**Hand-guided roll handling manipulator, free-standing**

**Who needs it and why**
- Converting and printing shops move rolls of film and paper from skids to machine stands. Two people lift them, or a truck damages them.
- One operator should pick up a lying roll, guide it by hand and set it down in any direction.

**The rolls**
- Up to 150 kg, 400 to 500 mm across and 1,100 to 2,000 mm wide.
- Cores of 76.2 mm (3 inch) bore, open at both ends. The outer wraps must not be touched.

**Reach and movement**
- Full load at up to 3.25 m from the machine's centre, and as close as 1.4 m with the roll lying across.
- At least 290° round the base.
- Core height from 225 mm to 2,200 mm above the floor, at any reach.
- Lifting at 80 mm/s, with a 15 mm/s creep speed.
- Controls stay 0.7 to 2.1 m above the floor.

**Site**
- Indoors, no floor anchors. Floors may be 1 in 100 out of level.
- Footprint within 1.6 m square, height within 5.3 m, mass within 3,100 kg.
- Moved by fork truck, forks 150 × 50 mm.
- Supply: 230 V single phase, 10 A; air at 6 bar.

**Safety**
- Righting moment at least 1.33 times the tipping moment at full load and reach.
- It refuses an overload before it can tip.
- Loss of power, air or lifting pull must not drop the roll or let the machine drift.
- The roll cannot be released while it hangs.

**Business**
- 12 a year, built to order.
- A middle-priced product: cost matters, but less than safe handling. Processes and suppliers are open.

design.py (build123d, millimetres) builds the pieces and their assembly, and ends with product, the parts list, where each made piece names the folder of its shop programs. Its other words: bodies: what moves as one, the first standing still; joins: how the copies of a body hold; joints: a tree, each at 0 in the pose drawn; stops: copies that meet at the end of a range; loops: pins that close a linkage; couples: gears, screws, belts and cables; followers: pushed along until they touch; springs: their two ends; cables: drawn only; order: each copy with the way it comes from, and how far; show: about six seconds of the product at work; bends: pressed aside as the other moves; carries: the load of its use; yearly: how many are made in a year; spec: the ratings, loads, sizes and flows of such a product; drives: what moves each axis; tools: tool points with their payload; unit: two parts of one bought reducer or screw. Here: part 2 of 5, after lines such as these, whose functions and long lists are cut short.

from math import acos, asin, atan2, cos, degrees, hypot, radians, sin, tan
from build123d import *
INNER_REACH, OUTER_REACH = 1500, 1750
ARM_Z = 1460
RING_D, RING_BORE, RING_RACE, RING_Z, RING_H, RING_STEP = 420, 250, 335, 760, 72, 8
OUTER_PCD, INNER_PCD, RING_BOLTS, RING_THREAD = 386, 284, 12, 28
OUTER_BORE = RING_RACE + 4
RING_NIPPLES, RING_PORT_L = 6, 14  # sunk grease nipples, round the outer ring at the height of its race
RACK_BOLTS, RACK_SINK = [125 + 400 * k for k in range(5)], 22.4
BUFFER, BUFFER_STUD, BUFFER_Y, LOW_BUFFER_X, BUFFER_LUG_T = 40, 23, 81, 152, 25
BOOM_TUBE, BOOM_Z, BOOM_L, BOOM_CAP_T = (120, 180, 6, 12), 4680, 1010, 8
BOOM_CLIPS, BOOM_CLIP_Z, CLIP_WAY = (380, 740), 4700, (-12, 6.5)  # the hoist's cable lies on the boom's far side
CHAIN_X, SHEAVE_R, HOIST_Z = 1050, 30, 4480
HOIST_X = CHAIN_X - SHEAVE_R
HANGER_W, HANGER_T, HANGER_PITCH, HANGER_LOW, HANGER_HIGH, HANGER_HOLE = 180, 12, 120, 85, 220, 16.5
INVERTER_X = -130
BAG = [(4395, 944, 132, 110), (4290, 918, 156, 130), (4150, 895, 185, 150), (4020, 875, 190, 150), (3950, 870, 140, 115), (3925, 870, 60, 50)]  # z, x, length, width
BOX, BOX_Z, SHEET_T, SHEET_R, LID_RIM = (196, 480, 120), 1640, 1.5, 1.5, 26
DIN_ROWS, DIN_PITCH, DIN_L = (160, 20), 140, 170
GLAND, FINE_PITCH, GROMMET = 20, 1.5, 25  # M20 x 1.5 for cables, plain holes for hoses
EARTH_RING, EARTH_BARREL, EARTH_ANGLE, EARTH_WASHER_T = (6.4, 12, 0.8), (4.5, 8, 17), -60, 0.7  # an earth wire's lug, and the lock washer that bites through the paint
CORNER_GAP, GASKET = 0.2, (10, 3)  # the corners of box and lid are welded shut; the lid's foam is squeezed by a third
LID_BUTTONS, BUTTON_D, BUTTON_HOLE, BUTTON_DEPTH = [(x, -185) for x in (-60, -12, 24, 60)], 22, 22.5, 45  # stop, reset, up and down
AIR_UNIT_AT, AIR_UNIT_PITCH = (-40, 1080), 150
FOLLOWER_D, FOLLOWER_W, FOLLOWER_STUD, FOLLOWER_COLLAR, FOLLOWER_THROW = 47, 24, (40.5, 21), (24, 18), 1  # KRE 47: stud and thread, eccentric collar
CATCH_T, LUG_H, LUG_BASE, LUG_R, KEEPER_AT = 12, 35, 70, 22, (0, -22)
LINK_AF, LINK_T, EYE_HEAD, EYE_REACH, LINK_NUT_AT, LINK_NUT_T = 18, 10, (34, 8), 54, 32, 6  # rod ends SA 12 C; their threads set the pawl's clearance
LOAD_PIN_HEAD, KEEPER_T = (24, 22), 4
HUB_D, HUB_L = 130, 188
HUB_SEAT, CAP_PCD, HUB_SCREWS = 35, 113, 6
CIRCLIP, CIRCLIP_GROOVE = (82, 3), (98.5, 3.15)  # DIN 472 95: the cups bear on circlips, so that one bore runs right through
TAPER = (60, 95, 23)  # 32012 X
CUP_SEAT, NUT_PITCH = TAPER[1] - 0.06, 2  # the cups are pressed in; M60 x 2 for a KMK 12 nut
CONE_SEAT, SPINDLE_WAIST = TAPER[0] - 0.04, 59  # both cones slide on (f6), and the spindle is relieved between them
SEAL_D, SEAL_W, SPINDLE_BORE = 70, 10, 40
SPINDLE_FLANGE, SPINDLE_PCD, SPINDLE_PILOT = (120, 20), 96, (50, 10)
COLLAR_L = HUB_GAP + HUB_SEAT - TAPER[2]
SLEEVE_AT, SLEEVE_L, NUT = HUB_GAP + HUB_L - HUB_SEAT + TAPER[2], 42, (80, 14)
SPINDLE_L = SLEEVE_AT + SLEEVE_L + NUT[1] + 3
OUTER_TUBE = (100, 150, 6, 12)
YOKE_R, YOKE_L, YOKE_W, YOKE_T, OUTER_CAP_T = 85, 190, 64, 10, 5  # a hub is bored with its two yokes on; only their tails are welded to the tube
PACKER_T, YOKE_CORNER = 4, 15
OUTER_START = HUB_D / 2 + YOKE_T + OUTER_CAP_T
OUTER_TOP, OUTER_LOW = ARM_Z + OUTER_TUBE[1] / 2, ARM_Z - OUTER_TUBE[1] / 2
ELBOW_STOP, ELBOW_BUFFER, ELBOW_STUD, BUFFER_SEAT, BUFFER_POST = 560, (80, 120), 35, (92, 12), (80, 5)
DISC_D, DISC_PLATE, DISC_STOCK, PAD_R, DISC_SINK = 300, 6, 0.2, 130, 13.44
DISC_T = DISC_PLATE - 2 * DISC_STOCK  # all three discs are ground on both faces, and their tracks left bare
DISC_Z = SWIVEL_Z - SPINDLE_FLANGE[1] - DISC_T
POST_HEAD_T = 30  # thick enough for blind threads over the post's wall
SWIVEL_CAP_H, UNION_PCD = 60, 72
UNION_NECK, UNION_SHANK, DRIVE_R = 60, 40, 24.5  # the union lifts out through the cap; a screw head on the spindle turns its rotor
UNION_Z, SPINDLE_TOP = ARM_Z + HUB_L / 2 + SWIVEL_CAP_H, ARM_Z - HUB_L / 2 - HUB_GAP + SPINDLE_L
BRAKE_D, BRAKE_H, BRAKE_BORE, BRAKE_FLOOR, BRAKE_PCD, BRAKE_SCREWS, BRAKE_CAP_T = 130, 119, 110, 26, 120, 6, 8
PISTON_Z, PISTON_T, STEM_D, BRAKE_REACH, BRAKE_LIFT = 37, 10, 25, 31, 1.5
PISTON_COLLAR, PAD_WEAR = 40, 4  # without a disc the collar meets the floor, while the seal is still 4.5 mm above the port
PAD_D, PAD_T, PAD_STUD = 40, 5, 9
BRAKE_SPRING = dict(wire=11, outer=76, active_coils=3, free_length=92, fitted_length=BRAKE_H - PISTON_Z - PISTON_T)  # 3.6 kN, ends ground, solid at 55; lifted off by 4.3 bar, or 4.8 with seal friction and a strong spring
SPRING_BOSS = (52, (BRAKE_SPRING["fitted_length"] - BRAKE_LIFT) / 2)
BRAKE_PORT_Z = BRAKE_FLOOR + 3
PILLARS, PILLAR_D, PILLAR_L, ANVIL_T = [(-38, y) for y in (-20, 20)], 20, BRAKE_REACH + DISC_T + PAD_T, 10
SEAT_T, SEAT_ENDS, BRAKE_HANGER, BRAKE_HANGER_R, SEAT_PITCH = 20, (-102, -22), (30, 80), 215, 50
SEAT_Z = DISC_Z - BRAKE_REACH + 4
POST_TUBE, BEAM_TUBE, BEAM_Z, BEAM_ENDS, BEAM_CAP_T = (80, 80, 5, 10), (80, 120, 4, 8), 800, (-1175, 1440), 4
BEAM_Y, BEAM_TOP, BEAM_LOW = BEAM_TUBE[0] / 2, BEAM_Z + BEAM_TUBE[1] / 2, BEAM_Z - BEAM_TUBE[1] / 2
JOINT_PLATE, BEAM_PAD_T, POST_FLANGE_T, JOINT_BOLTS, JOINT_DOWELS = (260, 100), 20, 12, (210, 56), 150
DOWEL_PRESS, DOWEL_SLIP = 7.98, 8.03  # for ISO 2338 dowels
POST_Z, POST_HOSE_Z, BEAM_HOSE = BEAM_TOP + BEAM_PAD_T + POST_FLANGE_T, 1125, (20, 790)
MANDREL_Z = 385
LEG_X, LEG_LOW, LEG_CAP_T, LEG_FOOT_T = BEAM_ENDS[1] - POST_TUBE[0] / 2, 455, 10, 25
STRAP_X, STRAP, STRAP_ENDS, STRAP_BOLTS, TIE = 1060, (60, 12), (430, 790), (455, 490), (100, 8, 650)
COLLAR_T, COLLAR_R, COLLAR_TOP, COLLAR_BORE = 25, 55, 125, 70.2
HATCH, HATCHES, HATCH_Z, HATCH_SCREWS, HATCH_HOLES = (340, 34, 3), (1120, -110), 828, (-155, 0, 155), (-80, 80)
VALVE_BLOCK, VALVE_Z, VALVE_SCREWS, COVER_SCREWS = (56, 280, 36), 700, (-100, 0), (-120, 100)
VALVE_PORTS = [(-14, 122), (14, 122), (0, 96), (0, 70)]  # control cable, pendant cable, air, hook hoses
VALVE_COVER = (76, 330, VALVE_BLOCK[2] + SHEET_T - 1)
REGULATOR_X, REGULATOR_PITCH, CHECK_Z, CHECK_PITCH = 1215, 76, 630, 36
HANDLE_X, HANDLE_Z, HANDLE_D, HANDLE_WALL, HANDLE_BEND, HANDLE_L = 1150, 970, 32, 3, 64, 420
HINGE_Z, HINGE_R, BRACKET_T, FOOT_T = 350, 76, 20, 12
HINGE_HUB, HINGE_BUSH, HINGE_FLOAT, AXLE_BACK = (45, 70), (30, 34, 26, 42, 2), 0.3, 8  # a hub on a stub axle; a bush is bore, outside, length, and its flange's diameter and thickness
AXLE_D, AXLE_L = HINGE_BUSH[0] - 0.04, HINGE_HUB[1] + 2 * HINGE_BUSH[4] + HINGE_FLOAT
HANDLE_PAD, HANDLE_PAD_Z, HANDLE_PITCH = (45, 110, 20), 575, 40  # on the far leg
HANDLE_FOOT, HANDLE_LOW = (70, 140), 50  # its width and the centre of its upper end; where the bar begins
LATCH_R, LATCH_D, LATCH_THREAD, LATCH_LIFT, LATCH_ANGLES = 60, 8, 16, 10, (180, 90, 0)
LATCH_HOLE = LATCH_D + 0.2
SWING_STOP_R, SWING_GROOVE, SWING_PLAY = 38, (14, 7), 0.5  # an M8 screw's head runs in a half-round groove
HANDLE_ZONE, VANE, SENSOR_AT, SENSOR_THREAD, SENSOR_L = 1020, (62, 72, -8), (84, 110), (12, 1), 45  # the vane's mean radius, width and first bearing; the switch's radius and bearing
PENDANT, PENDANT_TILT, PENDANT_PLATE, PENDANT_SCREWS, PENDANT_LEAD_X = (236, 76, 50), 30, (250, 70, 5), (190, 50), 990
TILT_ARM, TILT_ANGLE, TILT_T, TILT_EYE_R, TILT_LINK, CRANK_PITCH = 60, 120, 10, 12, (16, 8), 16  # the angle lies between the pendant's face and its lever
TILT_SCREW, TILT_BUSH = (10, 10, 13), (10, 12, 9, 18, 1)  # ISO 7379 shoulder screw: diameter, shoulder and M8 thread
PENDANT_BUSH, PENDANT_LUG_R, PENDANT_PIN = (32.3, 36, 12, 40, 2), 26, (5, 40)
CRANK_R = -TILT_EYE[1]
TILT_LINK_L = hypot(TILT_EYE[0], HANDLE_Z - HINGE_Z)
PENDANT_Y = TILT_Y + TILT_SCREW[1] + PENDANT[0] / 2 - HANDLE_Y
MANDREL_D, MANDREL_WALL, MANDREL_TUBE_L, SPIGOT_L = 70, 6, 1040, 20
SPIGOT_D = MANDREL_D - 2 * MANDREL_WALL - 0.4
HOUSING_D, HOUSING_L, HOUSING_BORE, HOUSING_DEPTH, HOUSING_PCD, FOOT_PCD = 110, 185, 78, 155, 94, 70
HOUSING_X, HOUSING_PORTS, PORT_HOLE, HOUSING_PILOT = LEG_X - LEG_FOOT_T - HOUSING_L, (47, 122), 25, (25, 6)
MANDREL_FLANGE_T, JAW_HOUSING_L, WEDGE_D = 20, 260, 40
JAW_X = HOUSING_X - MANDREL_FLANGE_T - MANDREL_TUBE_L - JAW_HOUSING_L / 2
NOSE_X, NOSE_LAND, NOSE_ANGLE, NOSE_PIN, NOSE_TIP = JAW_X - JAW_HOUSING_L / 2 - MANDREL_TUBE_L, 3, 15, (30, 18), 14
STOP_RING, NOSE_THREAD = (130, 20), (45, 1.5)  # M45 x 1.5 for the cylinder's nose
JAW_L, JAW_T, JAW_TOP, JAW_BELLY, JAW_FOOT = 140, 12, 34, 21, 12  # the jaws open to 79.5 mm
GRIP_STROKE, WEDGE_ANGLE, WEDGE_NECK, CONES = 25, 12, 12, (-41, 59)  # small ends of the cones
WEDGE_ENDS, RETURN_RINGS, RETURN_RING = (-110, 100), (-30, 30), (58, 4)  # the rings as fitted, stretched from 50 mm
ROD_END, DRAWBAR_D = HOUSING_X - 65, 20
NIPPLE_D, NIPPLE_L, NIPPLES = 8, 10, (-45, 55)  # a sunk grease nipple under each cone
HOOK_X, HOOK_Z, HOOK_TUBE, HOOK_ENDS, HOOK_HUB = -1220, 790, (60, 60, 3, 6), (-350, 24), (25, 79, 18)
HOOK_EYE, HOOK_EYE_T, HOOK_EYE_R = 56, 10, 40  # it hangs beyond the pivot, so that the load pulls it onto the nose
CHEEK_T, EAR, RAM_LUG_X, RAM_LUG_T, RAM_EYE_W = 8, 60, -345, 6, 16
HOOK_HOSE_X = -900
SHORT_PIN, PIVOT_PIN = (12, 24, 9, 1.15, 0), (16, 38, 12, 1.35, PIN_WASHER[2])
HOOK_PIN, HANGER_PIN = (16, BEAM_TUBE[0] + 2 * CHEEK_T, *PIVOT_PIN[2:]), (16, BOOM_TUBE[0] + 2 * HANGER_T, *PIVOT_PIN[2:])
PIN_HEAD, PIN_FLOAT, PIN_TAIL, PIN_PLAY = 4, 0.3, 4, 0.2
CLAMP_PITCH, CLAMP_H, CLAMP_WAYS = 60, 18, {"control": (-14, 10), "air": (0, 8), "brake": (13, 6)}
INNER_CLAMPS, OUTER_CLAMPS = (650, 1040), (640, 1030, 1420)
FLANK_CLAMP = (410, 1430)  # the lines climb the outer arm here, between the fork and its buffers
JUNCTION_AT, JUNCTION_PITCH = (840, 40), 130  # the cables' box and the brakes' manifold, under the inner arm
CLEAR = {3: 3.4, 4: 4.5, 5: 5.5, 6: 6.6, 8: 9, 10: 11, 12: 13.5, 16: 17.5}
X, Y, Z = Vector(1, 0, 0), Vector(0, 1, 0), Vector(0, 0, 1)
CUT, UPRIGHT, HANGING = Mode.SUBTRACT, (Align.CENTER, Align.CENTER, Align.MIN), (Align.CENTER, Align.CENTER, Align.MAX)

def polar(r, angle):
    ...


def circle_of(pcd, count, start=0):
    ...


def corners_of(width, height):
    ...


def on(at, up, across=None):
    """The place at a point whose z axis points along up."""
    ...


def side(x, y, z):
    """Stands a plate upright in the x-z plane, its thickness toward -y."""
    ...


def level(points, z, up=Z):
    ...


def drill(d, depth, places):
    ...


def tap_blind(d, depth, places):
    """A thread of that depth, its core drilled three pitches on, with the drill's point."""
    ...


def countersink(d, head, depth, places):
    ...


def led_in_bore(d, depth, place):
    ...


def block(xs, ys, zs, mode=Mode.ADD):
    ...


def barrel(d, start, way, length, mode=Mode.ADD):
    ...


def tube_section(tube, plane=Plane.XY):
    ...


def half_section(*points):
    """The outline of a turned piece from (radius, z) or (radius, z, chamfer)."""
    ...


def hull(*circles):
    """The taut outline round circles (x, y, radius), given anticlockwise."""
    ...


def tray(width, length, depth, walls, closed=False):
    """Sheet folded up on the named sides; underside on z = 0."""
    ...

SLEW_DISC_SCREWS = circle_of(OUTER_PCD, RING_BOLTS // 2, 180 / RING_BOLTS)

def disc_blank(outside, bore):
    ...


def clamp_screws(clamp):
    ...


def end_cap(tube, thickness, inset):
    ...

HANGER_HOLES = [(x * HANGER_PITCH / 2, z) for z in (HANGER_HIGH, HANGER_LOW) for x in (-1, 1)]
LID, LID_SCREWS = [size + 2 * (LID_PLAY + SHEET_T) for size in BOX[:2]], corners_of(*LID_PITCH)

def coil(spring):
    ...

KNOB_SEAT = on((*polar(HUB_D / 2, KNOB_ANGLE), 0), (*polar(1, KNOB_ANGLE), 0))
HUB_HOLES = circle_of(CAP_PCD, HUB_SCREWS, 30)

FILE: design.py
def make_hub():
    r, seat, floor, end, back = HUB_D / 2, CUP_SEAT / 2, CIRCLIP_GROOVE[0] / 2, HUB_L / 2, HUB_L / 2 - HUB_SEAT
    grooves = [p for z in (back, CIRCLIP_GROOVE[1] - back) for p in ((seat, z), (floor, z), (floor, z - CIRCLIP_GROOVE[1]), (seat, z - CIRCLIP_GROOVE[1]))]
    with BuildPart() as hub:
        revolve(half_section((seat, -end, 1), (r, -end, 1), (r, end, 1), (seat, end, 1), *grooves), Axis.Z)
        drill(12, r - seat + 2, [KNOB_SEAT])
        tap_blind(6, 13, level(HUB_HOLES, end))
    return hub.part


WAIST_ENDS, WAIST_LEAD = (COLLAR_L + TAPER[2] + 2, SLEEVE_AT - TAPER[2] - 2), 2


def make_spindle():
    (flange, thickness), (pilot, height), (near, far) = SPINDLE_FLANGE, SPINDLE_PILOT, WAIST_ENDS
    bore, seat, waist, crest, collar, relief = SPINDLE_BORE / 2, CONE_SEAT / 2, SPINDLE_WAIST / 2, TAPER[0] / 2, SEAL_D / 2 - 0.02, SLEEVE_AT + SLEEVE_L - 8
    with BuildPart() as spindle:
        revolve(half_section((bore, -thickness - height, 0.5), (pilot / 2, -thickness - height, 1), (pilot / 2, -thickness), (flange / 2, -thickness, 1), (flange / 2, 0, 0.5), (collar, 0),
                             (collar, COLLAR_L, 1), (seat, COLLAR_L), (seat, near), (waist, near + WAIST_LEAD), (waist, far - WAIST_LEAD), (seat, far),
                             (seat, relief), (crest - 1.5, relief), (crest - 1.5, relief + 5), (crest, relief + 5), (crest, SPINDLE_L, 1.5), (bore, SPINDLE_L, 1)), Axis.Z)
        drill(CLEAR[10], thickness, level(circle_of(SPINDLE_PCD, 6, 30), 0))
        tap_blind(4, 8, [Pos(DRIVE_R, 0, SPINDLE_L)])
    return spindle.part


def make_spindle_sleeve():
    r, bore = SEAL_D / 2 - 0.02, TAPER[0] / 2 + 0.03
    with BuildPart() as sleeve:
        revolve(half_section((bore, 0, 0.5), (r, 0, 1), (r, SLEEVE_L, 0.5), (bore, SLEEVE_L, 0.5)), Axis.Z)
    return sleeve.part


FLANK_SEAT = side(FLANK_CLAMP[0], -OUTER_TUBE[0] / 2, FLANK_CLAMP[1])


def make_outer_arm():
    half, wall = OUTER_TUBE[1] / 2, OUTER_TUBE[2]
    with BuildPart() as tube:
        extrude(tube_section(OUTER_TUBE, Plane.YZ.offset(OUTER_START)), amount=OUTER_REACH - 2 * OUTER_START)
        drill(5, wall, [hole for x in OUTER_CLAMPS for hole in clamp_screws(on((x, 0, half), Z, Y))])
        drill(5, wall, clamp_screws(Pos(0, 0, -ARM_Z) * FLANK_SEAT))
        drill(6, wall, [on((OUTER_REACH / 2, 0, -half), -Z)])  # vent
    return tube.part


def make_outer_cap():
    return end_cap(OUTER_TUBE, OUTER_CAP_T, 0)


def make_hub_yoke():
    with BuildPart() as yoke:
        with BuildSketch():
            Circle(YOKE_R)
            Rectangle(YOKE_L, YOKE_W, align=(Align.MIN, Align.CENTER))
            fillet(vertices(), YOKE_CORNER)
            Circle(HUB_D / 2 + 0.1, mode=CUT)
        extrude(amount=YOKE_T)
    return yoke.part


def make_yoke_packer():
    with BuildPart() as packer:
        with BuildSketch():
            with Locations((OUTER_START, 0)):
                Rectangle(YOKE_L - OUTER_START, YOKE_W, align=(Align.MIN, Align.CENTER))
            fillet(vertices().group_by(Axis.X)[-1], YOKE_CORNER)
        extrude(amount=PACKER_T)
    return packer.part


def make_elbow_disc():
    with BuildPart() as disc:
        extrude(disc_blank(DISC_D, TAPER[1] - 5), amount=DISC_T)
        countersink(6, DISC_SINK, DISC_T, level(HUB_HOLES, DISC_T))
    return disc.part


def make_swivel_cap():
    r, room, neck = HUB_D / 2, TAPER[1] / 2 - 2, UNION_NECK / 2
    with BuildPart() as cap:
        revolve(half_section((room, 0, 0.5), (r, 0, 0.5), (r, SWIVEL_CAP_H, 2), (neck, SWIVEL_CAP_H, 0.5), (neck, SWIVEL_CAP_H - 8), (room, SWIVEL_CAP_H - 8)), Axis.Z)
        drill(CLEAR[6], SWIVEL_CAP_H, level(HUB_HOLES, SWIVEL_CAP_H))
        drill(4, 8, level(circle_of(UNION_PCD, 2), SWIVEL_CAP_H))
    return cap.part


# Brakes: the origin is under the body, the piston presses toward -z and the disc's axis lies toward +x

BRAKE_PORT = on((-BRAKE_D / 2, 0, BRAKE_PORT_Z), -X)
BRAKE_HOLES = circle_of(BRAKE_PCD, BRAKE_SCREWS, 30)


def make_brake_body():
    r, bore, guide = BRAKE_D / 2, BRAKE_BORE / 2, STEM_D / 2
    with BuildPart() as body:
        revolve(half_section((guide, 0, 0.5), (r, 0, 0.5), (r, BRAKE_H, 0.5), (bore, BRAKE_H, 1), (bore, BRAKE_FLOOR), (guide, BRAKE_FLOOR, 1)), Axis.Z)
        tap_blind(5, 24, level(BRAKE_HOLES, BRAKE_H))  # the cap's screws catch 6 mm of thread before the spring is pressed
        tap_blind(10, 16, level(PILLARS, 0, -Z))
        drill(5, r - bore + 1, [BRAKE_PORT])
    return body.part


SEAL_GROOVE, SEAL_DEPTH = 4, 2.5  # for O-rings of 3 mm cord
STEM_SEAL_Z, PISTON_SEAL_Z = BRAKE_FLOOR / 2 - 1, PISTON_Z + PISTON_T / 2


def make_brake_piston():
    stem, r, boss, top = STEM_D / 2 - 0.04, BRAKE_BORE / 2 - 0.05, SPRING_BOSS[0] / 2, PISTON_Z + PISTON_T
    collar, stop = PISTON_COLLAR / 2, BRAKE_FLOOR + PAD_WEAR
    groove = lambda outer, floor, z: [(outer, z - SEAL_GROOVE / 2), (floor, z - SEAL_GROOVE / 2), (floor, z + SEAL_GROOVE / 2), (outer, z + SEAL_GROOVE / 2)]
    with BuildPart() as piston:
        revolve(half_section((0, PAD_T - BRAKE_REACH), (stem, PAD_T - BRAKE_REACH, 0.5), *groove(stem, STEM_D / 2 - SEAL_DEPTH, STEM_SEAL_Z), (stem, stop), (collar, stop, 0.5), (collar, PISTON_Z), (r, PISTON_Z, 0.5),
                             *groove(r, BRAKE_BORE / 2 - SEAL_DEPTH, PISTON_SEAL_Z), (r, top, 0.5), (boss, top), (boss, top + SPRING_BOSS[1], 1), (0, top + SPRING_BOSS[1])), Axis.Z)
        tap_blind(8, PAD_STUD + 3, [on((0, 0, PAD_T - BRAKE_REACH), -Z)])
    return piston.part


def make_brake_cap():
    r, boss, low = BRAKE_D / 2, SPRING_BOSS[0] / 2, -SPRING_BOSS[1]
    with BuildPart() as cap:
        revolve(half_section((0, low), (boss, low, 1), (boss, 0), (r, 0, 0.5), (r, BRAKE_CAP_T, 1), (0, BRAKE_CAP_T)), Axis.Z)
        drill(CLEAR[5], BRAKE_CAP_T, level(BRAKE_HOLES, BRAKE_CAP_T))
        drill(3, BRAKE_CAP_T, [Pos(44, 0, BRAKE_CAP_T)])  # vent
    return cap.part


def make_brake_spring():
    return coil(BRAKE_SPRING)


def make_brake_pillar():
    r, bore = PILLAR_D / 2 - 0.04, CLEAR[10] / 2
    with BuildPart() as pillar:
        revolve(half_section((bore, 0), (r, 0, 0.5), (r, PILLAR_L, 0.5), (bore, PILLAR_L)), Axis.Z)
    return pillar.part


def make_brake_anvil():
    """Its screws are sunk, so that the folding arm passes under it."""
    with BuildPart() as anvil:
        extrude(hull((0, 0, PAD_D / 2), *[(*p, PILLAR_D / 2 + 3) for p in PILLARS[::-1]]), amount=ANVIL_T)
        drill(8, ANVIL_T, [Pos(0, 0, ANVIL_T)])
        countersink(10, RACK_SINK, ANVIL_T, level(PILLARS, ANVIL_T))
    return anvil.part


SEAT_BOLTS = [(0, y * SEAT_PITCH / 2) for y in (-1, 1)]


def make_brake_hanger():
    with BuildPart() as bar:
        Box(*BRAKE_HANGER, OUTER_LOW - SEAT_Z - SEAT_T, align=UPRIGHT)
        tap_blind(10, 22, level(SEAT_BOLTS, 0, -Z))
    return bar.part


def make_brake_seat():
    width = BRAKE_HANGER[1] / 2
    with BuildPart() as seat:
        block(SEAT_ENDS, (-width, width), (0, SEAT_T))
        drill(CLEAR[10], SEAT_T, level([(PAD_R - BRAKE_HANGER_R + x, y) for x, y in SEAT_BOLTS], SEAT_T))
        drill(PILLAR_D, SEAT_T, level(PILLARS, SEAT_T))
    return seat.part


# Tool frame

def make_swivel_disc():
    with BuildPart() as disc:
        extrude(disc_blank(DISC_D, SPINDLE_PILOT[0] + 0.4), amount=DISC_T)
        drill(CLEAR[10], DISC_T, level(circle_of(SPINDLE_PCD, 6, 30), DISC_T))
    return disc.part


def make_post_head():
    r, bore = SPINDLE_FLANGE[0] / 2, SPINDLE_PILOT[0] / 2 + 0.05
    with BuildPart() as head:
        revolve(half_section((bore, 0, 1), (r, 0, 1), (r, POST_HEAD_T, 1), (bore, POST_HEAD_T, 1)), Axis.Z)
        tap_blind(10, 18, level(circle_of(SPINDLE_PCD, 6, 30), POST_HEAD_T))
    return head.part


POST_WAY, PENDANT_WAY = side(-10, -POST_TUBE[1] / 2, POST_HOSE_Z), on((PENDANT_LEAD_X, BEAM_Y, BEAM_Z), Y)
BEAM_WAYS = [Pos(0, 0, BEAM_TOP), side(BEAM_HOSE[0], -BEAM_Y, BEAM_HOSE[1]), side(HOOK_HOSE_X, -BEAM_Y, HOOK_Z)]


def make_drop_post():
    with BuildPart() as tube:
        extrude(tube_section(POST_TUBE), amount=DISC_Z - POST_HEAD_T - POST_Z)
        drill(GROMMET, POST_TUBE[2], [Pos(0, 0, -POST_Z) * POST_WAY])
    return tube.part


DOWELS = [(x * JOINT_DOWELS / 2, 0) for x in (-1, 1)]


def joint_plate(thickness, bolt, dowel):
    with BuildPart() as plate:
        with BuildSketch():
            RectangleRounded(*JOINT_PLATE, 10)
            Circle(20, mode=CUT)
        extrude(amount=thickness)
        drill(bolt, thickness, level(corners_of(*JOINT_BOLTS), thickness))
        drill(dowel, thickness, level(DOWELS, thickness))
    return plate.part


def make_post_flange():
    return joint_plate(POST_FLANGE_T, CLEAR[12], DOWEL_SLIP)


def make_beam_pad():
    return joint_plate(BEAM_PAD_T, 12, DOWEL_PRESS)


VALVE_SEAT = on((LEG_X, BEAM_Y, VALVE_Z), Y, -X)
HATCH_SEATS = [side(x, -BEAM_Y, HATCH_Z) for x in HATCHES]
REGULATOR_SEAT = on((REGULATOR_X, 0, BEAM_LOW), -Z)
CHECK_SEAT = on((LEG_X - POST_TUBE[0] / 2, 0, CHECK_Z), -X, -Y)


def make_tool_beam():
    down, wall = Pos(0, 0, -BEAM_Z), BEAM_TUBE[2]
    with BuildPart() as tube:
        extrude(tube_section(BEAM_TUBE, Plane.YZ.offset(BEAM_ENDS[0])), amount=BEAM_ENDS[1] - BEAM_ENDS[0])
        drill(GROMMET, wall, [down * way for way in BEAM_WAYS + [seat * Pos(x, 0) for seat in HATCH_SEATS for x in HATCH_HOLES]])
        drill(GLAND, wall, [down * PENDANT_WAY])
        drill(18, wall, [down * VALVE_SEAT * Pos(p) for p in VALVE_PORTS])
        drill(4, wall, [down * seat * Pos(x, 0) for seat in HATCH_SEATS for x in HATCH_SCREWS] + [down * REGULATOR_SEAT * Pos(x * REGULATOR_PITCH / 2, 0) for x in (-1, 1)])
    return tube.part


def make_beam_cap():
    return end_cap(BEAM_TUBE, BEAM_CAP_T, 2)


def make_hatch_cover():
    with BuildPart() as cover:
        with BuildSketch():
            RectangleRounded(*HATCH[:2], 5)
            with Locations(*[(x, 0) for x in HATCH_SCREWS]):
                Circle(CLEAR[4] / 2, mode=CUT)
        extrude(amount=HATCH[2])
    return cover.part


def make_outer_leg():
    home = Pos(-LEG_X, 0, -LEG_LOW)
    with BuildPart() as tube:
        extrude(tube_section(POST_TUBE), amount=BEAM_LOW - LEG_LOW)
        drill(5, POST_TUBE[2], [home * VALVE_SEAT * Pos(0, z) for z in VALVE_SCREWS] + [home * CHECK_SEAT * Pos(x * CHECK_PITCH / 2, 0) for x in (-1, 1)])
    return tube.part


def make_leg_cap():
    return end_cap(POST_TUBE, LEG_CAP_T, 3)


def make_leg_foot():
    top, half = LEG_LOW - LEG_CAP_T - MANDREL_Z, POST_TUBE[1] / 2 - 10
    with BuildPart() as foot:
        extrude(hull((0, 0, 50), (half, top, 0), (-half, top, 0)), amount=LEG_FOOT_T)
        drill(HOUSING_PILOT[0], LEG_FOOT_T, [Pos(0, 0, LEG_FOOT_T)])
        drill(CLEAR[10], LEG_FOOT_T, level(circle_of(FOOT_PCD, 4, 45), LEG_FOOT_T))
    return foot.part


def make_inner_leg():
    width, thickness = STRAP
    with BuildPart() as strap:
        with BuildSketch():
            Rectangle(width, STRAP_ENDS[1] - STRAP_ENDS[0], align=(Align.CENTER, Align.MIN))
            fillet(vertices(), 15)
            with Locations(*[(0, z - STRAP_ENDS[0]) for z in STRAP_BOLTS]):
                Circle(CLEAR[10] / 2 + 0.5, mode=CUT)
        extrude(amount=thickness)
    return strap.part


def make_leg_tie():
    with BuildPart() as tie:
        with BuildSketch():
            Rectangle(2 * BEAM_Y, TIE[0])
        extrude(amount=TIE[1])
    return tie.part


def make_mandrel_collar():
    with BuildPart() as collar:
        with BuildSketch():
            Circle(COLLAR_R)
            Rectangle(2 * BEAM_Y, COLLAR_TOP, align=(Align.CENTER, Align.MIN))
        extrude(amount=COLLAR_T)
        led_in_bore(COLLAR_BORE, COLLAR_T, Pos(0, 0, COLLAR_T))
        tap_blind(10, 20, [on((x * BEAM_Y, z - MANDREL_Z, COLLAR_T / 2), X * x) for x in (-1, 1) for z in STRAP_BOLTS])
    return collar.part


COVER_SHIFT = -18


def make_valve_cover():
    with BuildPart() as cover:
        add(tray(*VALVE_COVER, (0, 90, 180)))
        drill(CLEAR[5], SHEET_T, level([(0, z - COVER_SHIFT) for z in COVER_SCREWS], SHEET_T))
    return cover.part


# Handlebar; the plates' sizes run from its hinge

HANDLE_BOLTS = [(STRAP_X - HANDLE_X, HANDLE_PAD_Z - HINGE_Z + z * HANDLE_PITCH) for z in (1, 0, -1)]
CRANK_SCREWS = [(x * CRANK_PITCH / 2, 0) for x in (-1, 1)]


def make_handle_pad():
    with BuildPart() as pad:
        Box(*HANDLE_PAD, align=UPRIGHT)
        drill(8, HANDLE_PAD[2], level([(0, y * HANDLE_PITCH) for y in (-1, 0, 1)], HANDLE_PAD[2]))
    return pad.part


def make_handle_bracket():
    """The handle lies against its face z = 0."""
    with BuildPart() as bracket:
        extrude(hull((0, 0, HINGE_R), *[(*p, HANDLE_PAD[0] / 2) for p in HANDLE_BOLTS[::2]]), amount=BRACKET_T)
        with BuildSketch():
            SlotArc(CenterArc((0, 0), SWING_STOP_R, -90, 180, mode=Mode.PRIVATE), SWING_GROOVE[0])
        extrude(amount=SWING_GROOVE[1], mode=CUT)
        led_in_bore(HINGE_BUSH[0], BRACKET_T, on((0, 0, 0), -Z))
        drill(LATCH_HOLE, BRACKET_T, level([polar(LATCH_R, angle) for angle in LATCH_ANGLES], BRACKET_T))
        drill(SENSOR_THREAD[0], BRACKET_T, level([polar(*SENSOR_AT)], BRACKET_T))
        drill(CLEAR[8], BRACKET_T, level(HANDLE_BOLTS, BRACKET_T))
    return bracket.part


def make_hinge_axle():
    """It goes through the bracket, and is welded behind it."""
    r, back = AXLE_D / 2, -BRACKET_T - AXLE_BACK
    with BuildPart() as axle:
        revolve(half_section((0, back), (r, back, 1), (r, AXLE_L, 1), (0, AXLE_L)), Axis.Z)
        tap_blind(6, 13, level(CRANK_SCREWS, AXLE_L))
    return axle.part


def make_hinge_hub():
    r, bore, length = HINGE_HUB[0] / 2, HINGE_BUSH[1] / 2, HINGE_HUB[1]
    with BuildPart() as hub:
        revolve(half_section((bore, 0, 1), (r, 0, 0.5), (r, length, 0.5), (bore, length, 1)), Axis.Z)
    return hub.part


def make_handle_foot():
    (width, high), (vane_r, vane_w, first) = HANDLE_FOOT, VANE
    with BuildPart() as foot:
        with BuildSketch():
            add(hull((0, 0, width / 2), (0, high, width / 2)))
            SlotArc(CenterArc((0, 0), vane_r, first, 90 - first, mode=Mode.PRIVATE), vane_w)
            Circle(HINGE_HUB[0] / 2 + 0.1, mode=CUT)
        extrude(amount=FOOT_T)
        drill(8, FOOT_T, [Pos(0, SWING_STOP_R, FOOT_T)])
        drill(LATCH_THREAD, FOOT_T, [Pos(LATCH_R, 0, FOOT_T)])
    return foot.part


HANDLE_RISE = HANDLE_Z - HINGE_Z - HANDLE_LOW
PIN_SEATS = [Pos(0, PENDANT_Y + y * (PENDANT[0] / 2 - TILT_T - PENDANT_BUSH[4] - PIN_FLOAT - PENDANT_PIN[0] / 2), 0) for y in (-1, 1)]  # two cross pins locate the pendant's bushes


def make_handlebar():
    with BuildPart() as bar:
        with BuildLine():
            FilletPolyline((0, 0, 0), (0, 0, HANDLE_RISE), (0, HANDLE_L, HANDLE_RISE), radius=HANDLE_BEND)
        with BuildSketch():
            Circle(HANDLE_D / 2)
            Circle(HANDLE_D / 2 - HANDLE_WALL, mode=CUT)
        sweep()
        drill(PENDANT_PIN[0], HANDLE_D, [seat * Pos(0, 0, HANDLE_RISE + HANDLE_D / 2) for seat in PIN_SEATS])
    return bar.part


def make_pendant_plate():
    with BuildPart() as plate:
        with BuildSketch():
            RectangleRounded(*PENDANT_PLATE[:2], 8)
            with Locations(*corners_of(*PENDANT_SCREWS)):
                Circle(CLEAR[5] / 2, mode=CUT)
        extrude(amount=PENDANT_PLATE[2])
    return plate.part


def pendant_bearer(*eyes):
    """The pendant's plate lies on its edge toward +y."""
    half = PENDANT_PLATE[1] / 2 - 7
    with BuildPart() as bearer:
        extrude(hull((0, 0, PENDANT_LUG_R), *[(*eye, TILT_EYE_R) for eye in eyes], (half, PENDANT_LUG_R + 1, 0), (-half, PENDANT_LUG_R + 1, 0)), amount=TILT_T)
        drill(PENDANT_BUSH[1], TILT_T, [Pos(0, 0, TILT_T)])
        for eye in eyes:
            drill(8, TILT_T, [Pos(*eye, TILT_T)])
    return bearer.part


def make_pendant_lug():
    return pendant_bearer()


def make_pendant_lever():
    return pendant_bearer(polar(TILT_ARM, 90 - TILT_ANGLE))


def make_tilt_crank():
    """Screwed to the axle's end, where it also keeps the handle on."""
    with BuildPart() as crank:
        extrude(hull((0, 0, HINGE_BUSH[3] / 2), (0, -CRANK_R, TILT_EYE_R)), amount=TILT_T)
        countersink(6, DISC_SINK, TILT_T, level(CRANK_SCREWS, TILT_T))
        drill(8, TILT_T, [Pos(0, -CRANK_R, TILT_T)])
    return crank.part


def make_tilt_link():
    (width, thickness), eyes = TILT_LINK, [(0, 0), (TILT_LINK_L, 0)]
    with BuildPart() as link:
        with BuildSketch():
            Rectangle(TILT_LINK_L, width, align=(Align.MIN, Align.CENTER))
            with Locations(*eyes):
                Circle(TILT_EYE_R)
            fillet(vertices().filter_by(lambda v: abs(v.Y) > 1), 10)
        extrude(amount=thickness)
        drill(TILT_BUSH[1], thickness, level(eyes, thickness))
    return link.part


# Mandrel; each piece's z runs toward the operator

def make_cylinder_housing():
    r, bore, pilot, end = HOUSING_D / 2, HOUSING_BORE / 2, HOUSING_PILOT[0] / 2 - 0.03, HOUSING_L + HOUSING_PILOT[1]
    with BuildPart() as housing:
        revolve(half_section((bore, 0, 1), (r, 0, 1), (r, HOUSING_L, 3), (pilot, HOUSING_L), (pilot, end, 1), (0, end), (0, HOUSING_DEPTH), (bore, HOUSING_DEPTH)), Axis.Z)
        tap_blind(8, 18, level(circle_of(HOUSING_PCD, 8, 22.5), 0, -Z))
        tap_blind(10, 17, level(circle_of(FOOT_PCD, 4, 45), HOUSING_L))
        drill(PORT_HOLE, r - bore + 4, [on((0, r, z), Y) for z in HOUSING_PORTS])
    return housing.part

def make_mandrel_flange():
    r, spigot, pilot, thread, t = HOUSING_D / 2, SPIGOT_D / 2, HOUSING_BORE / 2 - 0.03, NOSE_THREAD[0] / 2, MANDREL_FLANGE_T
    with BuildPart() as flange:
        revolve(half_section((thread, -10), (spigot, -10, 1), (spigot, 0), (r, 0, 1), (r, t, 0.5), (pilot, t), (pilot, t + 4, 1), (thread, t + 4)), Axis.Z)
        drill(CLEAR[8], t, level(circle_of(HOUSING_PCD, 8, 22.5), t))
    return flange.part


def make_mandrel_tube():
    with BuildPart() as tube:
        with BuildSketch():
            Circle(MANDREL_D / 2)
            Circle(MANDREL_D / 2 - MANDREL_WALL, mode=CUT)
        extrude(amount=MANDREL_TUBE_L)
    return tube.part


JAW_ANGLES, JAW_SLOT, SLOT_RELIEF, RING_GROOVE = (90, 210, 330), (JAW_L + 0.4, JAW_T + 0.4), 6, 5
NIPPLE_SEATS = [on((0, -MANDREL_D / 2, z), -Y) for z in NIPPLES]


def make_jaw_housing():
    r, spigot, bore, end, floor = MANDREL_D / 2, SPIGOT_D / 2, WEDGE_D / 2, JAW_HOUSING_L / 2, RETURN_RING[0] / 2
    grooves = [p for z in RETURN_RINGS for p in ((r, z - RING_GROOVE / 2), (floor, z - RING_GROOVE / 2), (floor, z + RING_GROOVE / 2), (r, z + RING_GROOVE / 2))]
    with BuildPart() as housing:
        revolve(half_section((bore, -end - SPIGOT_L, 1), (spigot, -end - SPIGOT_L, 1), (spigot, -end), (r, -end, 2), *grooves, (r, end, 2), (spigot, end), (spigot, end + SPIGOT_L, 1), (bore, end + SPIGOT_L, 3)), Axis.Z)
        with BuildSketch(*[Plane(origin=(*polar(15, angle), 0), x_dir=Z, z_dir=(*polar(1, angle), 0)) for angle in JAW_ANGLES]):
            Rectangle(*JAW_SLOT)
            with Locations(*corners_of(JAW_SLOT[0] - SLOT_RELIEF - 0.2, JAW_SLOT[1])):
                Circle(SLOT_RELIEF / 2 + 0.1)  # corner reliefs for the cutter
        extrude(amount=r, mode=CUT)
        drill(NIPPLE_D, r - bore + 2, NIPPLE_SEATS)
    return housing.part


def make_mandrel_nose():
    """One taper leads it into the core, and the next into the hook's eye."""
    r, spigot, pin, point, slope = MANDREL_D / 2, SPIGOT_D / 2, NOSE_PIN[0] / 2, NOSE_TIP / 2, tan(radians(NOSE_ANGLE))
    neck = -NOSE_LAND - (r - pin) / slope
    tip = neck - NOSE_PIN[1] - (pin - point) / slope
    with BuildPart() as nose:
        revolve(half_section((0, tip), (point, tip, 2), (pin, neck - NOSE_PIN[1]), (pin, neck), (r, -NOSE_LAND), (r, 0, 2), (spigot, 0), (spigot, SPIGOT_L, 1), (0, SPIGOT_L)), Axis.Z)
    return nose.part


WEDGE_STUB, WEDGE_SLOPE = 20, 14
CONE_L = (WEDGE_D / 2 - 0.05 - WEDGE_NECK) / tan(radians(WEDGE_ANGLE))


def make_wedge():
    r, (front, rear) = WEDGE_D / 2 - 0.05, WEDGE_ENDS
    cones = [p for z in CONES for p in ((r, z - CONE_L), (WEDGE_NECK, z), (WEDGE_NECK, z + 10), (r, z + 10 + WEDGE_SLOPE))]
    with BuildPart() as wedge:
        revolve(half_section((0, front), (r, front, 3), *cones, (r, rear, 1), (4.7, rear), (4.7, rear + 4), (6, rear + 4), (6, rear + WEDGE_STUB, 1.2), (0, rear + WEDGE_STUB)), Axis.Z)
    return wedge.part


def make_jaw():
    end, rise, floor = JAW_L / 2, JAW_FOOT * tan(radians(WEDGE_ANGLE)), RETURN_RING[0] / 2 + 0.4
    feet = [p for x in CONES for p in ((x - JAW_FOOT, JAW_BELLY), (x - JAW_FOOT, WEDGE_NECK + rise), (x, WEDGE_NECK), (x, JAW_BELLY))]
    teeth = [(x + run, JAW_TOP - depth) for x in range(-65, 70, 10) if x - 5 not in RETURN_RINGS and x + 5 not in RETURN_RINGS for run, depth in ((-4, 0), (0, 2.5), (4, 0))]
    with BuildPart() as jaw:
        with BuildSketch():
            Polygon((-end, JAW_TOP), (-end, JAW_BELLY), *feet, (end, JAW_BELLY), (end, JAW_TOP), *teeth[::-1], align=None)
            with Locations(*[(x, floor) for x in RETURN_RINGS]):
                Rectangle(RING_GROOVE + 4, JAW_TOP, align=(Align.CENTER, Align.MIN), mode=CUT)
            fillet(vertices().filter_by(lambda v: JAW_BELLY - 0.1 < v.Y < JAW_TOP - 0.1 and abs(v.X) < end), 0.8)
        extrude(amount=JAW_T)
    return jaw.part


DRAWBAR_L = ROD_END - JAW_X - WEDGE_ENDS[1]


def make_drawbar():
    with BuildPart() as bar:
        Cylinder(DRAWBAR_D / 2, DRAWBAR_L, align=UPRIGHT)
        tap_blind(12, 24, [on((0, 0, 0), -Z), Pos(0, 0, DRAWBAR_L)])
    return bar.part


def make_stop_ring():
    r, bore, t = STOP_RING[0] / 2, MANDREL_D / 2 + 0.2, STOP_RING[1]
    with BuildPart() as ring:
        revolve(half_section((bore, 0, 1), (r, 0, 3), (r, t, 1), (bore, t, 1)), Axis.Z)
        drill(8, r - bore + 1, [on((0, -r, t / 2), -Y)])
    return ring.part


# Hook; sizes run from its pivot

def make_hook_cheek():
    back = BEAM_ENDS[0] - HOOK_X + 100
    with BuildPart() as cheek:
        extrude(hull((-EAR, EAR, 20), (0, 0, 32), (back, -22, 10), (back, 45, 10)), amount=CHEEK_T)
        drill(HOOK_PIN[0] + PIN_PLAY, CHEEK_T, level([(0, 0), (-EAR, EAR)], CHEEK_T))
    return cheek.part


def make_hook_arm():
    with BuildPart() as tube:
        extrude(tube_section(HOOK_TUBE, Plane.YZ.offset(HOOK_ENDS[0])), amount=HOOK_ENDS[1] - HOOK_ENDS[0])
        drill(HOOK_HUB[0], HOOK_TUBE[0], [on((0, HOOK_TUBE[0] / 2, 0), Y)])
    return tube.part


def make_hook_hub():
    r, end, bore = HOOK_HUB[0] / 2 - 0.1, HOOK_HUB[1] / 2, HOOK_HUB[2] / 2
    with BuildPart() as hub:
        revolve(half_section((bore, -end, 0.5), (r, -end, 0.5), (r, end, 0.5), (bore, end, 0.5)), Axis.Z)
    return hub.part


EYE_X = MANDREL_Z - HOOK_Z + 1  # 12 mm are free under the nose, which droops 5 mm; the roll bends it down into the eye


def make_hook_eye():
    with BuildPart() as eye:
        with BuildSketch():
            add(hull((0, 0, HOOK_EYE_R), (75, -16, 6), (75, 16, 6)))
            Circle(HOOK_EYE / 2, mode=CUT)
        extrude(amount=HOOK_EYE_T)
    return eye.part


def make_ram_lug():
    low = HOOK_TUBE[1] / 2 + HOOK_EYE_T - EAR
    with BuildPart() as lug:
        extrude(hull((-18, low, 0), (18, low, 0), (0, 0, 15)), amount=RAM_LUG_T)
        drill(SHORT_PIN[0] + PIN_PLAY, RAM_LUG_T, [Pos(0, 0, RAM_LUG_T)])
    return lug.part


RAM_SPACER = (22, 2.5, BEAM_Y - RAM_EYE_W / 2 - 0.5)


def make_ram_spacer():
    d, wall, length = RAM_SPACER
    with BuildPart() as spacer:
        with BuildSketch():
            Circle(d / 2)
            Circle(d / 2 - wall, mode=CUT)
        extrude(amount=length)
    return spacer.part


# Standard parts

CAP_HEADS = {4: (7, 3), 5: (8.5, 4), 6: (10, 5), 8: (13, 6), 10: (16, 8), 12: (18, 10), 16: (24, 14)}  # head, key


def socket(key, z, depth):
    with BuildSketch(Plane.XY.offset(z)) as hexagon:
        RegularPolygon(key / 2, 6, major_radius=False)
    extrude(hexagon.sketch, amount=-depth, mode=CUT)


def make_cap_screw(d, length):
    head, key = CAP_HEADS[d]
    with BuildPart() as screw:
        revolve(half_section((0, -length), (d / 2, -length, 0.6), (d / 2, 0), (head / 2, 0), (head / 2, d, d / 10), (0, d)), Axis.Z)
        socket(key, d, 0.55 * d)
    return screw.part


def make_button_screw(d, length):
    head, height, key = {3: (5.7, 1.65, 2), 4: (7.6, 2.2, 2.5), 5: (9.5, 2.75, 3), 6: (10.5, 3.3, 4)}[d]
    with BuildPart() as screw:
        revolve(half_section((0, -length), (d / 2, -length, d / 10), (d / 2, 0), (head / 2, 0), (head / 2, height / 6), (0.4 * head, 0.65 * height), (0.62 * key, height), (0, height)), Axis.Z)
        socket(key, height, 0.6 * height)
    return screw.part


def make_countersunk_screw(d, length):
    with BuildPart() as screw:
        revolve(half_section((0, -length), (d / 2, -length, 1), (d / 2, -0.62 * d), (1.12 * d, 0), (0, 0)), Axis.Z)
        socket(0.6 * d, 0, 0.44 * d)
    return screw.part


def make_set_screw(d, length):
    with BuildPart() as screw:
        revolve(half_section((0, -length), (d / 2, -length, 0.6), (d / 2, 0), (0, 0)), Axis.Z)
        socket(d / 2, 0, d)
    return screw.part


def hexagon(across, z0, z1, mode=Mode.ADD):
    with BuildSketch(Plane.XY.offset(z0)) as outline:
        RegularPolygon(across / 2, 6, major_radius=False)
    extrude(outline.sketch, amount=z1 - z0, mode=mode)


def make_nut(d, across, height):
    with BuildPart() as nut:
        hexagon(across, 0, height)
        Hole(d / 2)
    return nut.part


def make_ring(bore, outside, height):
    with BuildPart() as ring:
        Cylinder(outside / 2, height, align=UPRIGHT)
        Hole(bore / 2)
    return ring.part


def make_e_clip(groove, outside, thickness):
    with BuildPart() as clip:
        with BuildSketch():
            Circle(outside / 2)
            Circle(groove / 2, mode=CUT)
            Rectangle(outside, 0.85 * groove, align=(Align.MIN, Align.CENTER), mode=CUT)
        extrude(amount=thickness)
    return clip.part


def make_o_ring(bore, cord):
    with BuildPart() as ring:
        Torus((bore + cord) / 2, cord / 2)
    return ring.part


def make_dowel(length):
    with BuildPart() as dowel:
        revolve(half_section((0, 0), (4, 0, 0.8), (4, length, 0.8), (0, length)), Axis.Z)
    return dowel.part


# Bought units

def make_levelling_foot():
    with BuildPart() as foot:
        revolve(half_section((0, 0), (50, 0), (50, 6), (22, 14), (12, 14), (12, 100, 1.5), (0, 100)), Axis.Z)
        hexagon(30, 14, 25)
    return foot.part


RACE_Z, BALL_R = (RING_H + RING_STEP) / 2, 12
RING_NIPPLE_SEATS = [on((x, y, RACE_Z), (x / RING_D * 2, y / RING_D * 2, 0), Z) for x, y in circle_of(RING_D, RING_NIPPLES, 45)]


def make_slew_outer_ring():
    with BuildPart() as ring:
        revolve(half_section((OUTER_BORE / 2, 0), (RING_D / 2, 0, 1), (RING_D / 2, RING_H, 1), (OUTER_BORE / 2, RING_H)), Axis.Z)
        with Locations((0, 0, RACE_Z)):
            Torus(RING_RACE / 2, BALL_R, mode=CUT)
        drill(12, RING_THREAD, level(circle_of(OUTER_PCD, RING_BOLTS), 0, -Z))
        drill(6, 14, level(SLEW_DISC_SCREWS, RING_H))
        drill(NIPPLE_D, RING_PORT_L, RING_NIPPLE_SEATS)
        drill(4, (RING_D - RING_RACE) / 2, RING_NIPPLE_SEATS)
    return ring.part


def make_slew_inner_ring():
    top = RING_H + RING_STEP
    with BuildPart() as ring:
        revolve(half_section((RING_BORE / 2, RING_STEP, 1), (RING_RACE / 2 - 2, RING_STEP), (RING_RACE / 2 - 2, top), (RING_BORE / 2, top, 1)), Axis.Z)
        with Locations((0, 0, RACE_Z)):
            Torus(RING_RACE / 2, BALL_R - 0.03)
        drill(12, RING_THREAD, level(circle_of(INNER_PCD, RING_BOLTS), top))
    return ring.part


def make_inlet(d, length):
    with BuildPart() as body:
        revolve(half_section((0, -14), (10, -14), (10, 0), (d / 2, 0), (d / 2, length, 1), (d / 2 - 4, length), (d / 2 - 4, 12), (0, 12)), Axis.Z)
        hexagon(27, 0, 8)
    return body.part


def make_cable_gland():
    with BuildPart() as gland:
        revolve(half_section((0, -10), (GLAND / 2, -10, 1), (GLAND / 2, 0), (11.5, 0), (11.5, 24, 4), (0, 24)), Axis.Z)
        hexagon(24, 0, 5)
        hexagon(24, 10, 18)
        drill(10.4, 34, [Pos(0, 0, 24)])
    return gland.part


def make_grommet():
    with BuildPart() as grommet:
        revolve(half_section((10, -8), (GROMMET / 2 + 0.4, -8, 1), (GROMMET / 2 + 0.4, 0), (16, 0), (16, 2, 1), (10, 2, 1)), Axis.Z)
    return grommet.part


def make_buffer():
    with BuildPart() as buffer:
        revolve(half_section((0, -BUFFER_STUD), (4, -BUFFER_STUD), (4, 0), (BUFFER / 2, 0), (BUFFER / 2, BUFFER), (0, BUFFER)), Axis.Z)
    return buffer.part


def make_elbow_buffer():
    d, length = ELBOW_BUFFER
    with BuildPart() as buffer:
        revolve(half_section((0, -ELBOW_STUD), (6, -ELBOW_STUD, 1), (6, 0), (d / 2, 0), (d / 2, length, 4), (0, length)), Axis.Z)
    return buffer.part


def make_follower_stud():
    length, (collar, depth) = FOLLOWER_STUD[0], FOLLOWER_COLLAR
    with BuildPart() as stud:
        revolve(half_section((0, -length), (10, -length, 1), (10, 0), (18, 0), (18, 2), (12, 2), (12, FOLLOWER_W - 1), (18, FOLLOWER_W - 1), (18, FOLLOWER_W + 1), (0, FOLLOWER_W + 1)), Axis.Z)
        barrel(collar - 0.04, (-FOLLOWER_THROW, 0, 0), -Z, depth)
        socket(10, FOLLOWER_W + 1, 8)
        socket(10, 8 - length, 8)
    return stud.part


def make_follower_ring(d):
    r, low, high = d / 2, 0.6, FOLLOWER_W + 0.4
    with BuildPart() as ring:
        revolve(half_section((18.2, low), (r, low, 1), (r, high, 1), (18.2, high), (18.2, FOLLOWER_W - 1.05), (12.02, FOLLOWER_W - 1.05), (12.02, 2.05), (18.2, 2.05)), Axis.Z)
    return ring.part


def make_taper_cup():
    """Its back face on z = 0."""
    with BuildPart() as cup:
        revolve(half_section((40, 0), (TAPER[1] / 2, 0, 1), (TAPER[1] / 2, 17.5), (45, 17.5)), Axis.Z)
    return cup.part


def make_taper_cone():
    with BuildPart() as cone:
        revolve(half_section((TAPER[0] / 2, 0), (35, 0), (35, 1.75), (40.48, 1.75), (44.98, 17.5), (39, 19), (39, TAPER[2]), (TAPER[0] / 2, TAPER[2], 1)), Axis.Z)
    return cone.part


def make_shaft_seal():
    r, lip = TAPER[1] / 2, SEAL_D / 2
    with BuildPart() as seal:
        revolve(half_section((r, 0, 0.5), (r, SEAL_W), (lip + 2, SEAL_W), (lip, 3), (lip + 2, 1), (lip + 4, 3), (lip + 4, SEAL_W - 2), (r - 2, SEAL_W - 2), (r - 2, 0)), Axis.Z)
    return seal.part


def make_circlip():
    with BuildPart() as clip:
        with BuildSketch():
            Circle(CIRCLIP_GROOVE[0] / 2)
            Circle(CIRCLIP[0] / 2, mode=CUT)
            Rectangle(CIRCLIP_GROOVE[0], 24, align=(Align.MIN, Align.CENTER), mode=CUT)
            with Locations(polar(44.5, 22), polar(44.5, -22)):
                Circle(1.75, mode=CUT)
        extrude(amount=CIRCLIP[1])
    return clip.part


def make_lock_nut():
    with BuildPart() as nut:
        with BuildSketch():
            Circle(NUT[0] / 2)
            Circle(TAPER[0] / 2, mode=CUT)
            with PolarLocations(NUT[0] / 2, 4):
                Rectangle(6, 7, mode=CUT)
        extrude(amount=NUT[1])
    return nut.part


KNOB_STUD = (HUB_D - SPINDLE_WAIST) / 2
KNOB_NECK = 70 - KNOB_STUD  # what stands out of its M12 x 70 screw


def make_drag_knob():
    with BuildPart() as knob:
        revolve(half_section((0, -KNOB_STUD), (6, -KNOB_STUD, 1.5), (6, KNOB_NECK), (12, KNOB_NECK), (14, 52), (30, 58), (30, 80, 5), (0, 80)), Axis.Z)
        drill(16, 30, level(circle_of(68, 6), 80))
    return knob.part


def make_brake_pad():
    with BuildPart() as pad:
        revolve(half_section((0, 0), (PAD_D / 2, 0, 0.5), (PAD_D / 2, PAD_T), (4, PAD_T), (4, PAD_T + PAD_STUD, 0.8), (0, PAD_T + PAD_STUD)), Axis.Z)
    return pad.part


def make_air_fitting():
    with BuildPart() as fitting:
        revolve(half_section((0, -5), (2.5, -5), (2.5, 0), (4.7, 0), (4.7, 18), (0, 18)), Axis.Z)
        hexagon(10, 0, 6)
        drill(6, 10, [Pos(0, 0, 18)])
        drill(2.4, 23, [Pos(0, 0, 18)])
    return fitting.part


def make_union_stator():
    """Its flange on z = 0, the ports toward -x."""
    pilot, flange = UNION_NECK / 2 - 0.2, UNION_PCD / 2 + 6
    with BuildPart() as stator:
        revolve(half_section((15.05, -6), (pilot, -6), (pilot, 0), (flange, 0), (flange, 4), (22, 4), (22, 30, 2), (0, 30), (0, 22), (15.05, 22)), Axis.Z)
        block((-28, -16), (-20, 8), (4, 26))
        drill(CLEAR[4], 4, level(circle_of(UNION_PCD, 2, 90), 4))
    return stator.part


def make_union_rotor():
    seat, shank, flange = SPINDLE_TOP - UNION_Z, SPINDLE_BORE / 2 - 0.04, UNION_NECK / 2 - 1
    with BuildPart() as rotor:
        revolve(half_section((0, seat - UNION_SHANK), (shank, seat - UNION_SHANK, 1), (shank, seat), (flange, seat), (flange, -6.5), (15, -6.5), (15, 21.5), (0, 21.5)), Axis.Z)
        block((DRIVE_R - 4, flange), (-3.6, 3.6), (seat, seat + 5), CUT)
    return rotor.part


def make_lamp_base():
    with BuildPart() as base:
        revolve(half_section((0, 14), (8, 14), (8, 0), (16, 0), (16, -20), (35, -30), (35, -55), (0, -55)), Axis.Z)
    return base.part


def make_lamp_lens():
    with BuildPart() as lens:
        revolve(half_section((37, -55), (37, -165, 8), (0, -165), (0, -162), (34, -162, 7), (34, -55)), Axis.Z)
    return lens.part


def make_load_pin():
    """The lever's pivot, which weighs the chain's pull; its keeper plate lies on z = 0."""
    r, (head, height), tip = PIVOT_PIN[0] / 2 - 0.02, LOAD_PIN_HEAD, -PIVOT_PIN[1] - 3
    with BuildPart() as pin:
        revolve(half_section((0, tip), (r, tip, 1), (r, 0), (head / 2, 0), (head / 2, height, 2), (0, height)), Axis.Z)
        extrude(hull((0, 0, head / 2 + 1), (*KEEPER_AT, 6)), amount=KEEPER_T)
        drill(CLEAR[5], KEEPER_T, level([KEEPER_AT], KEEPER_T))
    return pin.part


def make_rod_end():
    """Its bore's axis is x."""
    head, width = EYE_HEAD
    with BuildPart() as end:
        barrel(head, (-width / 2, 0, 0), X, width)
        barrel(SHORT_PIN[0] + 3, (-LINK_T / 2, 0, 0), X, LINK_T)
        barrel(12, (0, 0, head / 2 - 3), Z, EYE_REACH - head / 2 + 3)
        barrel(SHORT_PIN[0], (-LINK_T / 2, 0, 0), X, LINK_T, CUT)
    return end.part


def make_cable_clip():
    with BuildPart() as clip:
        block((-5, 5), (CLIP_WAY[0], 6), (0, 3))
        barrel(2 * CLIP_WAY[1], (-5, *CLIP_WAY), X, 10)
        barrel(10, (-5, *CLIP_WAY), X, 10, CUT)
        drill(CLEAR[5], 3, [Pos(0, 0, 3)])
    return clip.part


def make_hose_clamp():
    with BuildPart() as clamp:
        Box(CLAMP_PITCH + 14, 16, CLAMP_H, align=UPRIGHT)
        for x, d in CLAMP_WAYS.values():
            barrel(d, (x, -8, CLAMP_H / 2), Y, 16, CUT)
        drill(CLEAR[5], CLAMP_H, clamp_screws(Pos(0, 0, CLAMP_H)))
    return clamp.part


def make_junction_box(width):
    with BuildPart() as box:
        with BuildSketch():
            RectangleRounded(110, width, 5)
        extrude(amount=40)
        block((-75, 75), (-9, 9), (0, 4))
        drill(CLEAR[5], 4, level([(x * JUNCTION_PITCH / 2, 0) for x in (-1, 1)], 4))
    return box.part


# The hoist: its sheave's axis is y, the motor toward +y

def make_hoist_body():
    with BuildPart() as body:
        with BuildSketch(Plane.XZ):
            with Locations((0, 12)):
                RectangleRounded(170, 186, 18)
        extrude(amount=BOOM_TUBE[0] / 2 - 0.5, both=True)
        barrel(110, (0, -76, 0), Y, 152)
        block((-140, -60), (-50, 50), (-85, -75))  # carries the bag
        barrel(90, (0, -22, 0), Y, 44, CUT)
        barrel(55, (0, -76, 0), Y, 152, CUT)
        drill(24, 75, level([(-SHEAVE_R, 0), (SHEAVE_R, 0)], -85, -Z))
        drill(HANGER_HOLE, 120, [on((x, 60, z), Y) for x, z in HANGER_HOLES[2:]])
    return body.part


def make_hoist_motor_case():
    fins = [p for z in range(90, 170, 16) for p in ((68, z), (75, z), (75, z + 8), (68, z + 8))]
    with BuildPart() as case:
        revolve(half_section((14, 76), (68, 76), *fins, (68, 176), (74, 176), (74, 232, 12), (0, 232), (0, 226), (14, 226), (14, 214), (62, 214), (62, 86), (14, 86)), Axis.Z)
    return case.part


def make_hoist_gear_case():
    with BuildPart() as case:
        revolve(half_section((20, 76), (76, 76, 6), (76, 135), (66, 158, 5), (0, 158), (0, 150), (60, 150), (66, 135), (66, 84), (20, 84)), Axis.Z)
        drill(14, 4, [Pos(0, 20, 158)])
    return case.part


def make_hoist_gearbox():
    with BuildPart() as gearbox:
        revolve(half_section((15.05, 84), (66, 84), (66, 135), (6.05, 135), (6.05, 102), (15.05, 102)), Axis.Z)
    return gearbox.part


def make_hoist_rotor():
    """Shaft with the sun pinion, squirrel cage and brake disc."""
    with BuildPart() as rotor:
        revolve(half_section((0, -134), (6, -134), (6, 98), (31, 98), (31, 166), (6, 166), (6, 178), (50, 178), (50, 184), (6, 184), (6, 224), (0, 224)), Axis.Z)
    return rotor.part


def make_load_sheave():
    with BuildPart() as sheave:
        revolve(half_section((7, -101), (15, -101), (15, -20), (38, -20), (38, -12), (19, -11), (19, 11), (38, 12), (38, 20), (15, 20), (15, 50), (7, 50)), Axis.Z)
    return sheave.part


def make_hoist_inverter():
    with BuildPart() as case:
        block((INVERTER_X, -85), (-50, 50), (-35, 85))
        fillet(edges().filter_by(Axis.X), 10)
    return case.part


def make_limit_switch():
    with BuildPart() as switch:
        block((-5, 70), (-58, -16), (-125, -81))
        chamfer(edges().group_by(Axis.Z)[0], 10)
    return switch.part


def make_chain_bag():
    with BuildPart() as bag:
        for cloth, rows, mode in ((0, BAG, Mode.ADD), (3, BAG[:-1], CUT)):
            for z, x, length, width in rows:
                with BuildSketch(Plane(origin=(x - HOIST_X, 0, z - HOIST_Z))):
                    Ellipse(length / 2 - cloth + 0.5, width / 2 - cloth)
            loft(mode=mode)
    return bag.part


def make_chain_swivel():
    """Its pin's hole at the origin."""
    half = SHORT_PIN[1] / 2
    with BuildPart() as swivel:
        revolve(half_section((0, 30), (19, 30, 4), (21, 60), (21, 115), (13, 150), (0, 150)), Axis.Z)
        block((-15, 15), (-half, half), (0, 32))
        barrel(30, (0, -half, 0), Y, 2 * half)
        block((-16, 16), (-CATCH_T / 2 - 0.5, CATCH_T / 2 + 0.5), (-16, 28), CUT)
        barrel(SHORT_PIN[0] + 1.5, (0, -half, 0), Y, 2 * half, CUT)
    return swivel.part


# Switchgear and air parts

DIN_H = 7.5


def make_earth_lug():
    """A ring terminal whose barrel points along +x."""
    (bore, outside, thickness), (barrel, start, end) = EARTH_RING, EARTH_BARREL
    with BuildPart() as lug:
        with BuildSketch():
            Circle(outside / 2)
            Rectangle(start + 2, barrel - 1, align=(Align.MIN, Align.CENTER))
            Circle(bore / 2, mode=CUT)
        extrude(amount=thickness)
        with BuildSketch(Plane.YZ.offset(start)):
            with Locations((0, barrel / 2 + 0.2)):
                Circle(barrel / 2)
        extrude(amount=end - start)
    return lug.part


def make_lid_gasket():
    (width, thickness), (across, along) = GASKET, [size - 2 * SHEET_T for size in LID]
    with BuildPart() as gasket:
        Box(across, along, thickness, align=UPRIGHT)
        chamfer(edges().group_by(Axis.Z)[0], SHEET_R)
        Box(across - 2 * width, along - 2 * width, thickness, align=UPRIGHT, mode=CUT)
    return gasket.part


def make_lid_button(head, height):
    with BuildPart() as button:
        revolve(half_section((0, -BUTTON_DEPTH), (9, -BUTTON_DEPTH), (9, -16), (BUTTON_D / 2, -16, 1), (BUTTON_D / 2, 0), (14.5, 0), (14.5, 10), (head / 2, 10), (head / 2, height, 2), (0, height)), Axis.Z)
    return button.part


def make_din_rail():
    """EN 60715, 35 x 7.5."""
    with BuildPart() as rail:
        block((-DIN_L / 2, DIN_L / 2), (-13.5, 13.5), (0, DIN_H))
        block((-DIN_L / 2, DIN_L / 2), (-17.5, 17.5), (DIN_H - 1, DIN_H))
        block((-DIN_L / 2, DIN_L / 2), (-12.5, 12.5), (1, DIN_H), CUT)
        drill(CLEAR[6], 1, level([(x * DIN_PITCH / 2, 0) for x in (-1, 1)], 1))
    return rail.part


def make_din_device(width, height, depth):
    """Clips over the rail, whose underside is z = 0."""
    with BuildPart() as device:
        block((-width / 2, width / 2), (-height / 2, height / 2), (3, 0.7 * depth))
        block((-width / 2, width / 2), (-22, 22), (3, depth))
        block((-width / 2, width / 2), (-17.5, 17.5), (DIN_H - 1, DIN_H), CUT)
        block((-width / 2, width / 2), (-16.9, 16.9), (3, DIN_H), CUT)
    return device.part


def make_air_unit():
    """Filter, regulator with gauge, dump valve, pressure switch and brake valve on one bracket; y is up."""
    with BuildPart() as unit:
        block((-15, 15), (-85, 85), (0, 4))
        block((-45, 45), (-25, 25), (0, 56))
        barrel(36, (25, -95, 32), Y, 70)
        barrel(34, (25, 25, 32), Y, 40)
        barrel(40, (20, 0, 56), Z, 14)
        drill(CLEAR[6], 4, level([(0, y * AIR_UNIT_PITCH / 2) for y in (-1, 1)], 4))
    return unit.part
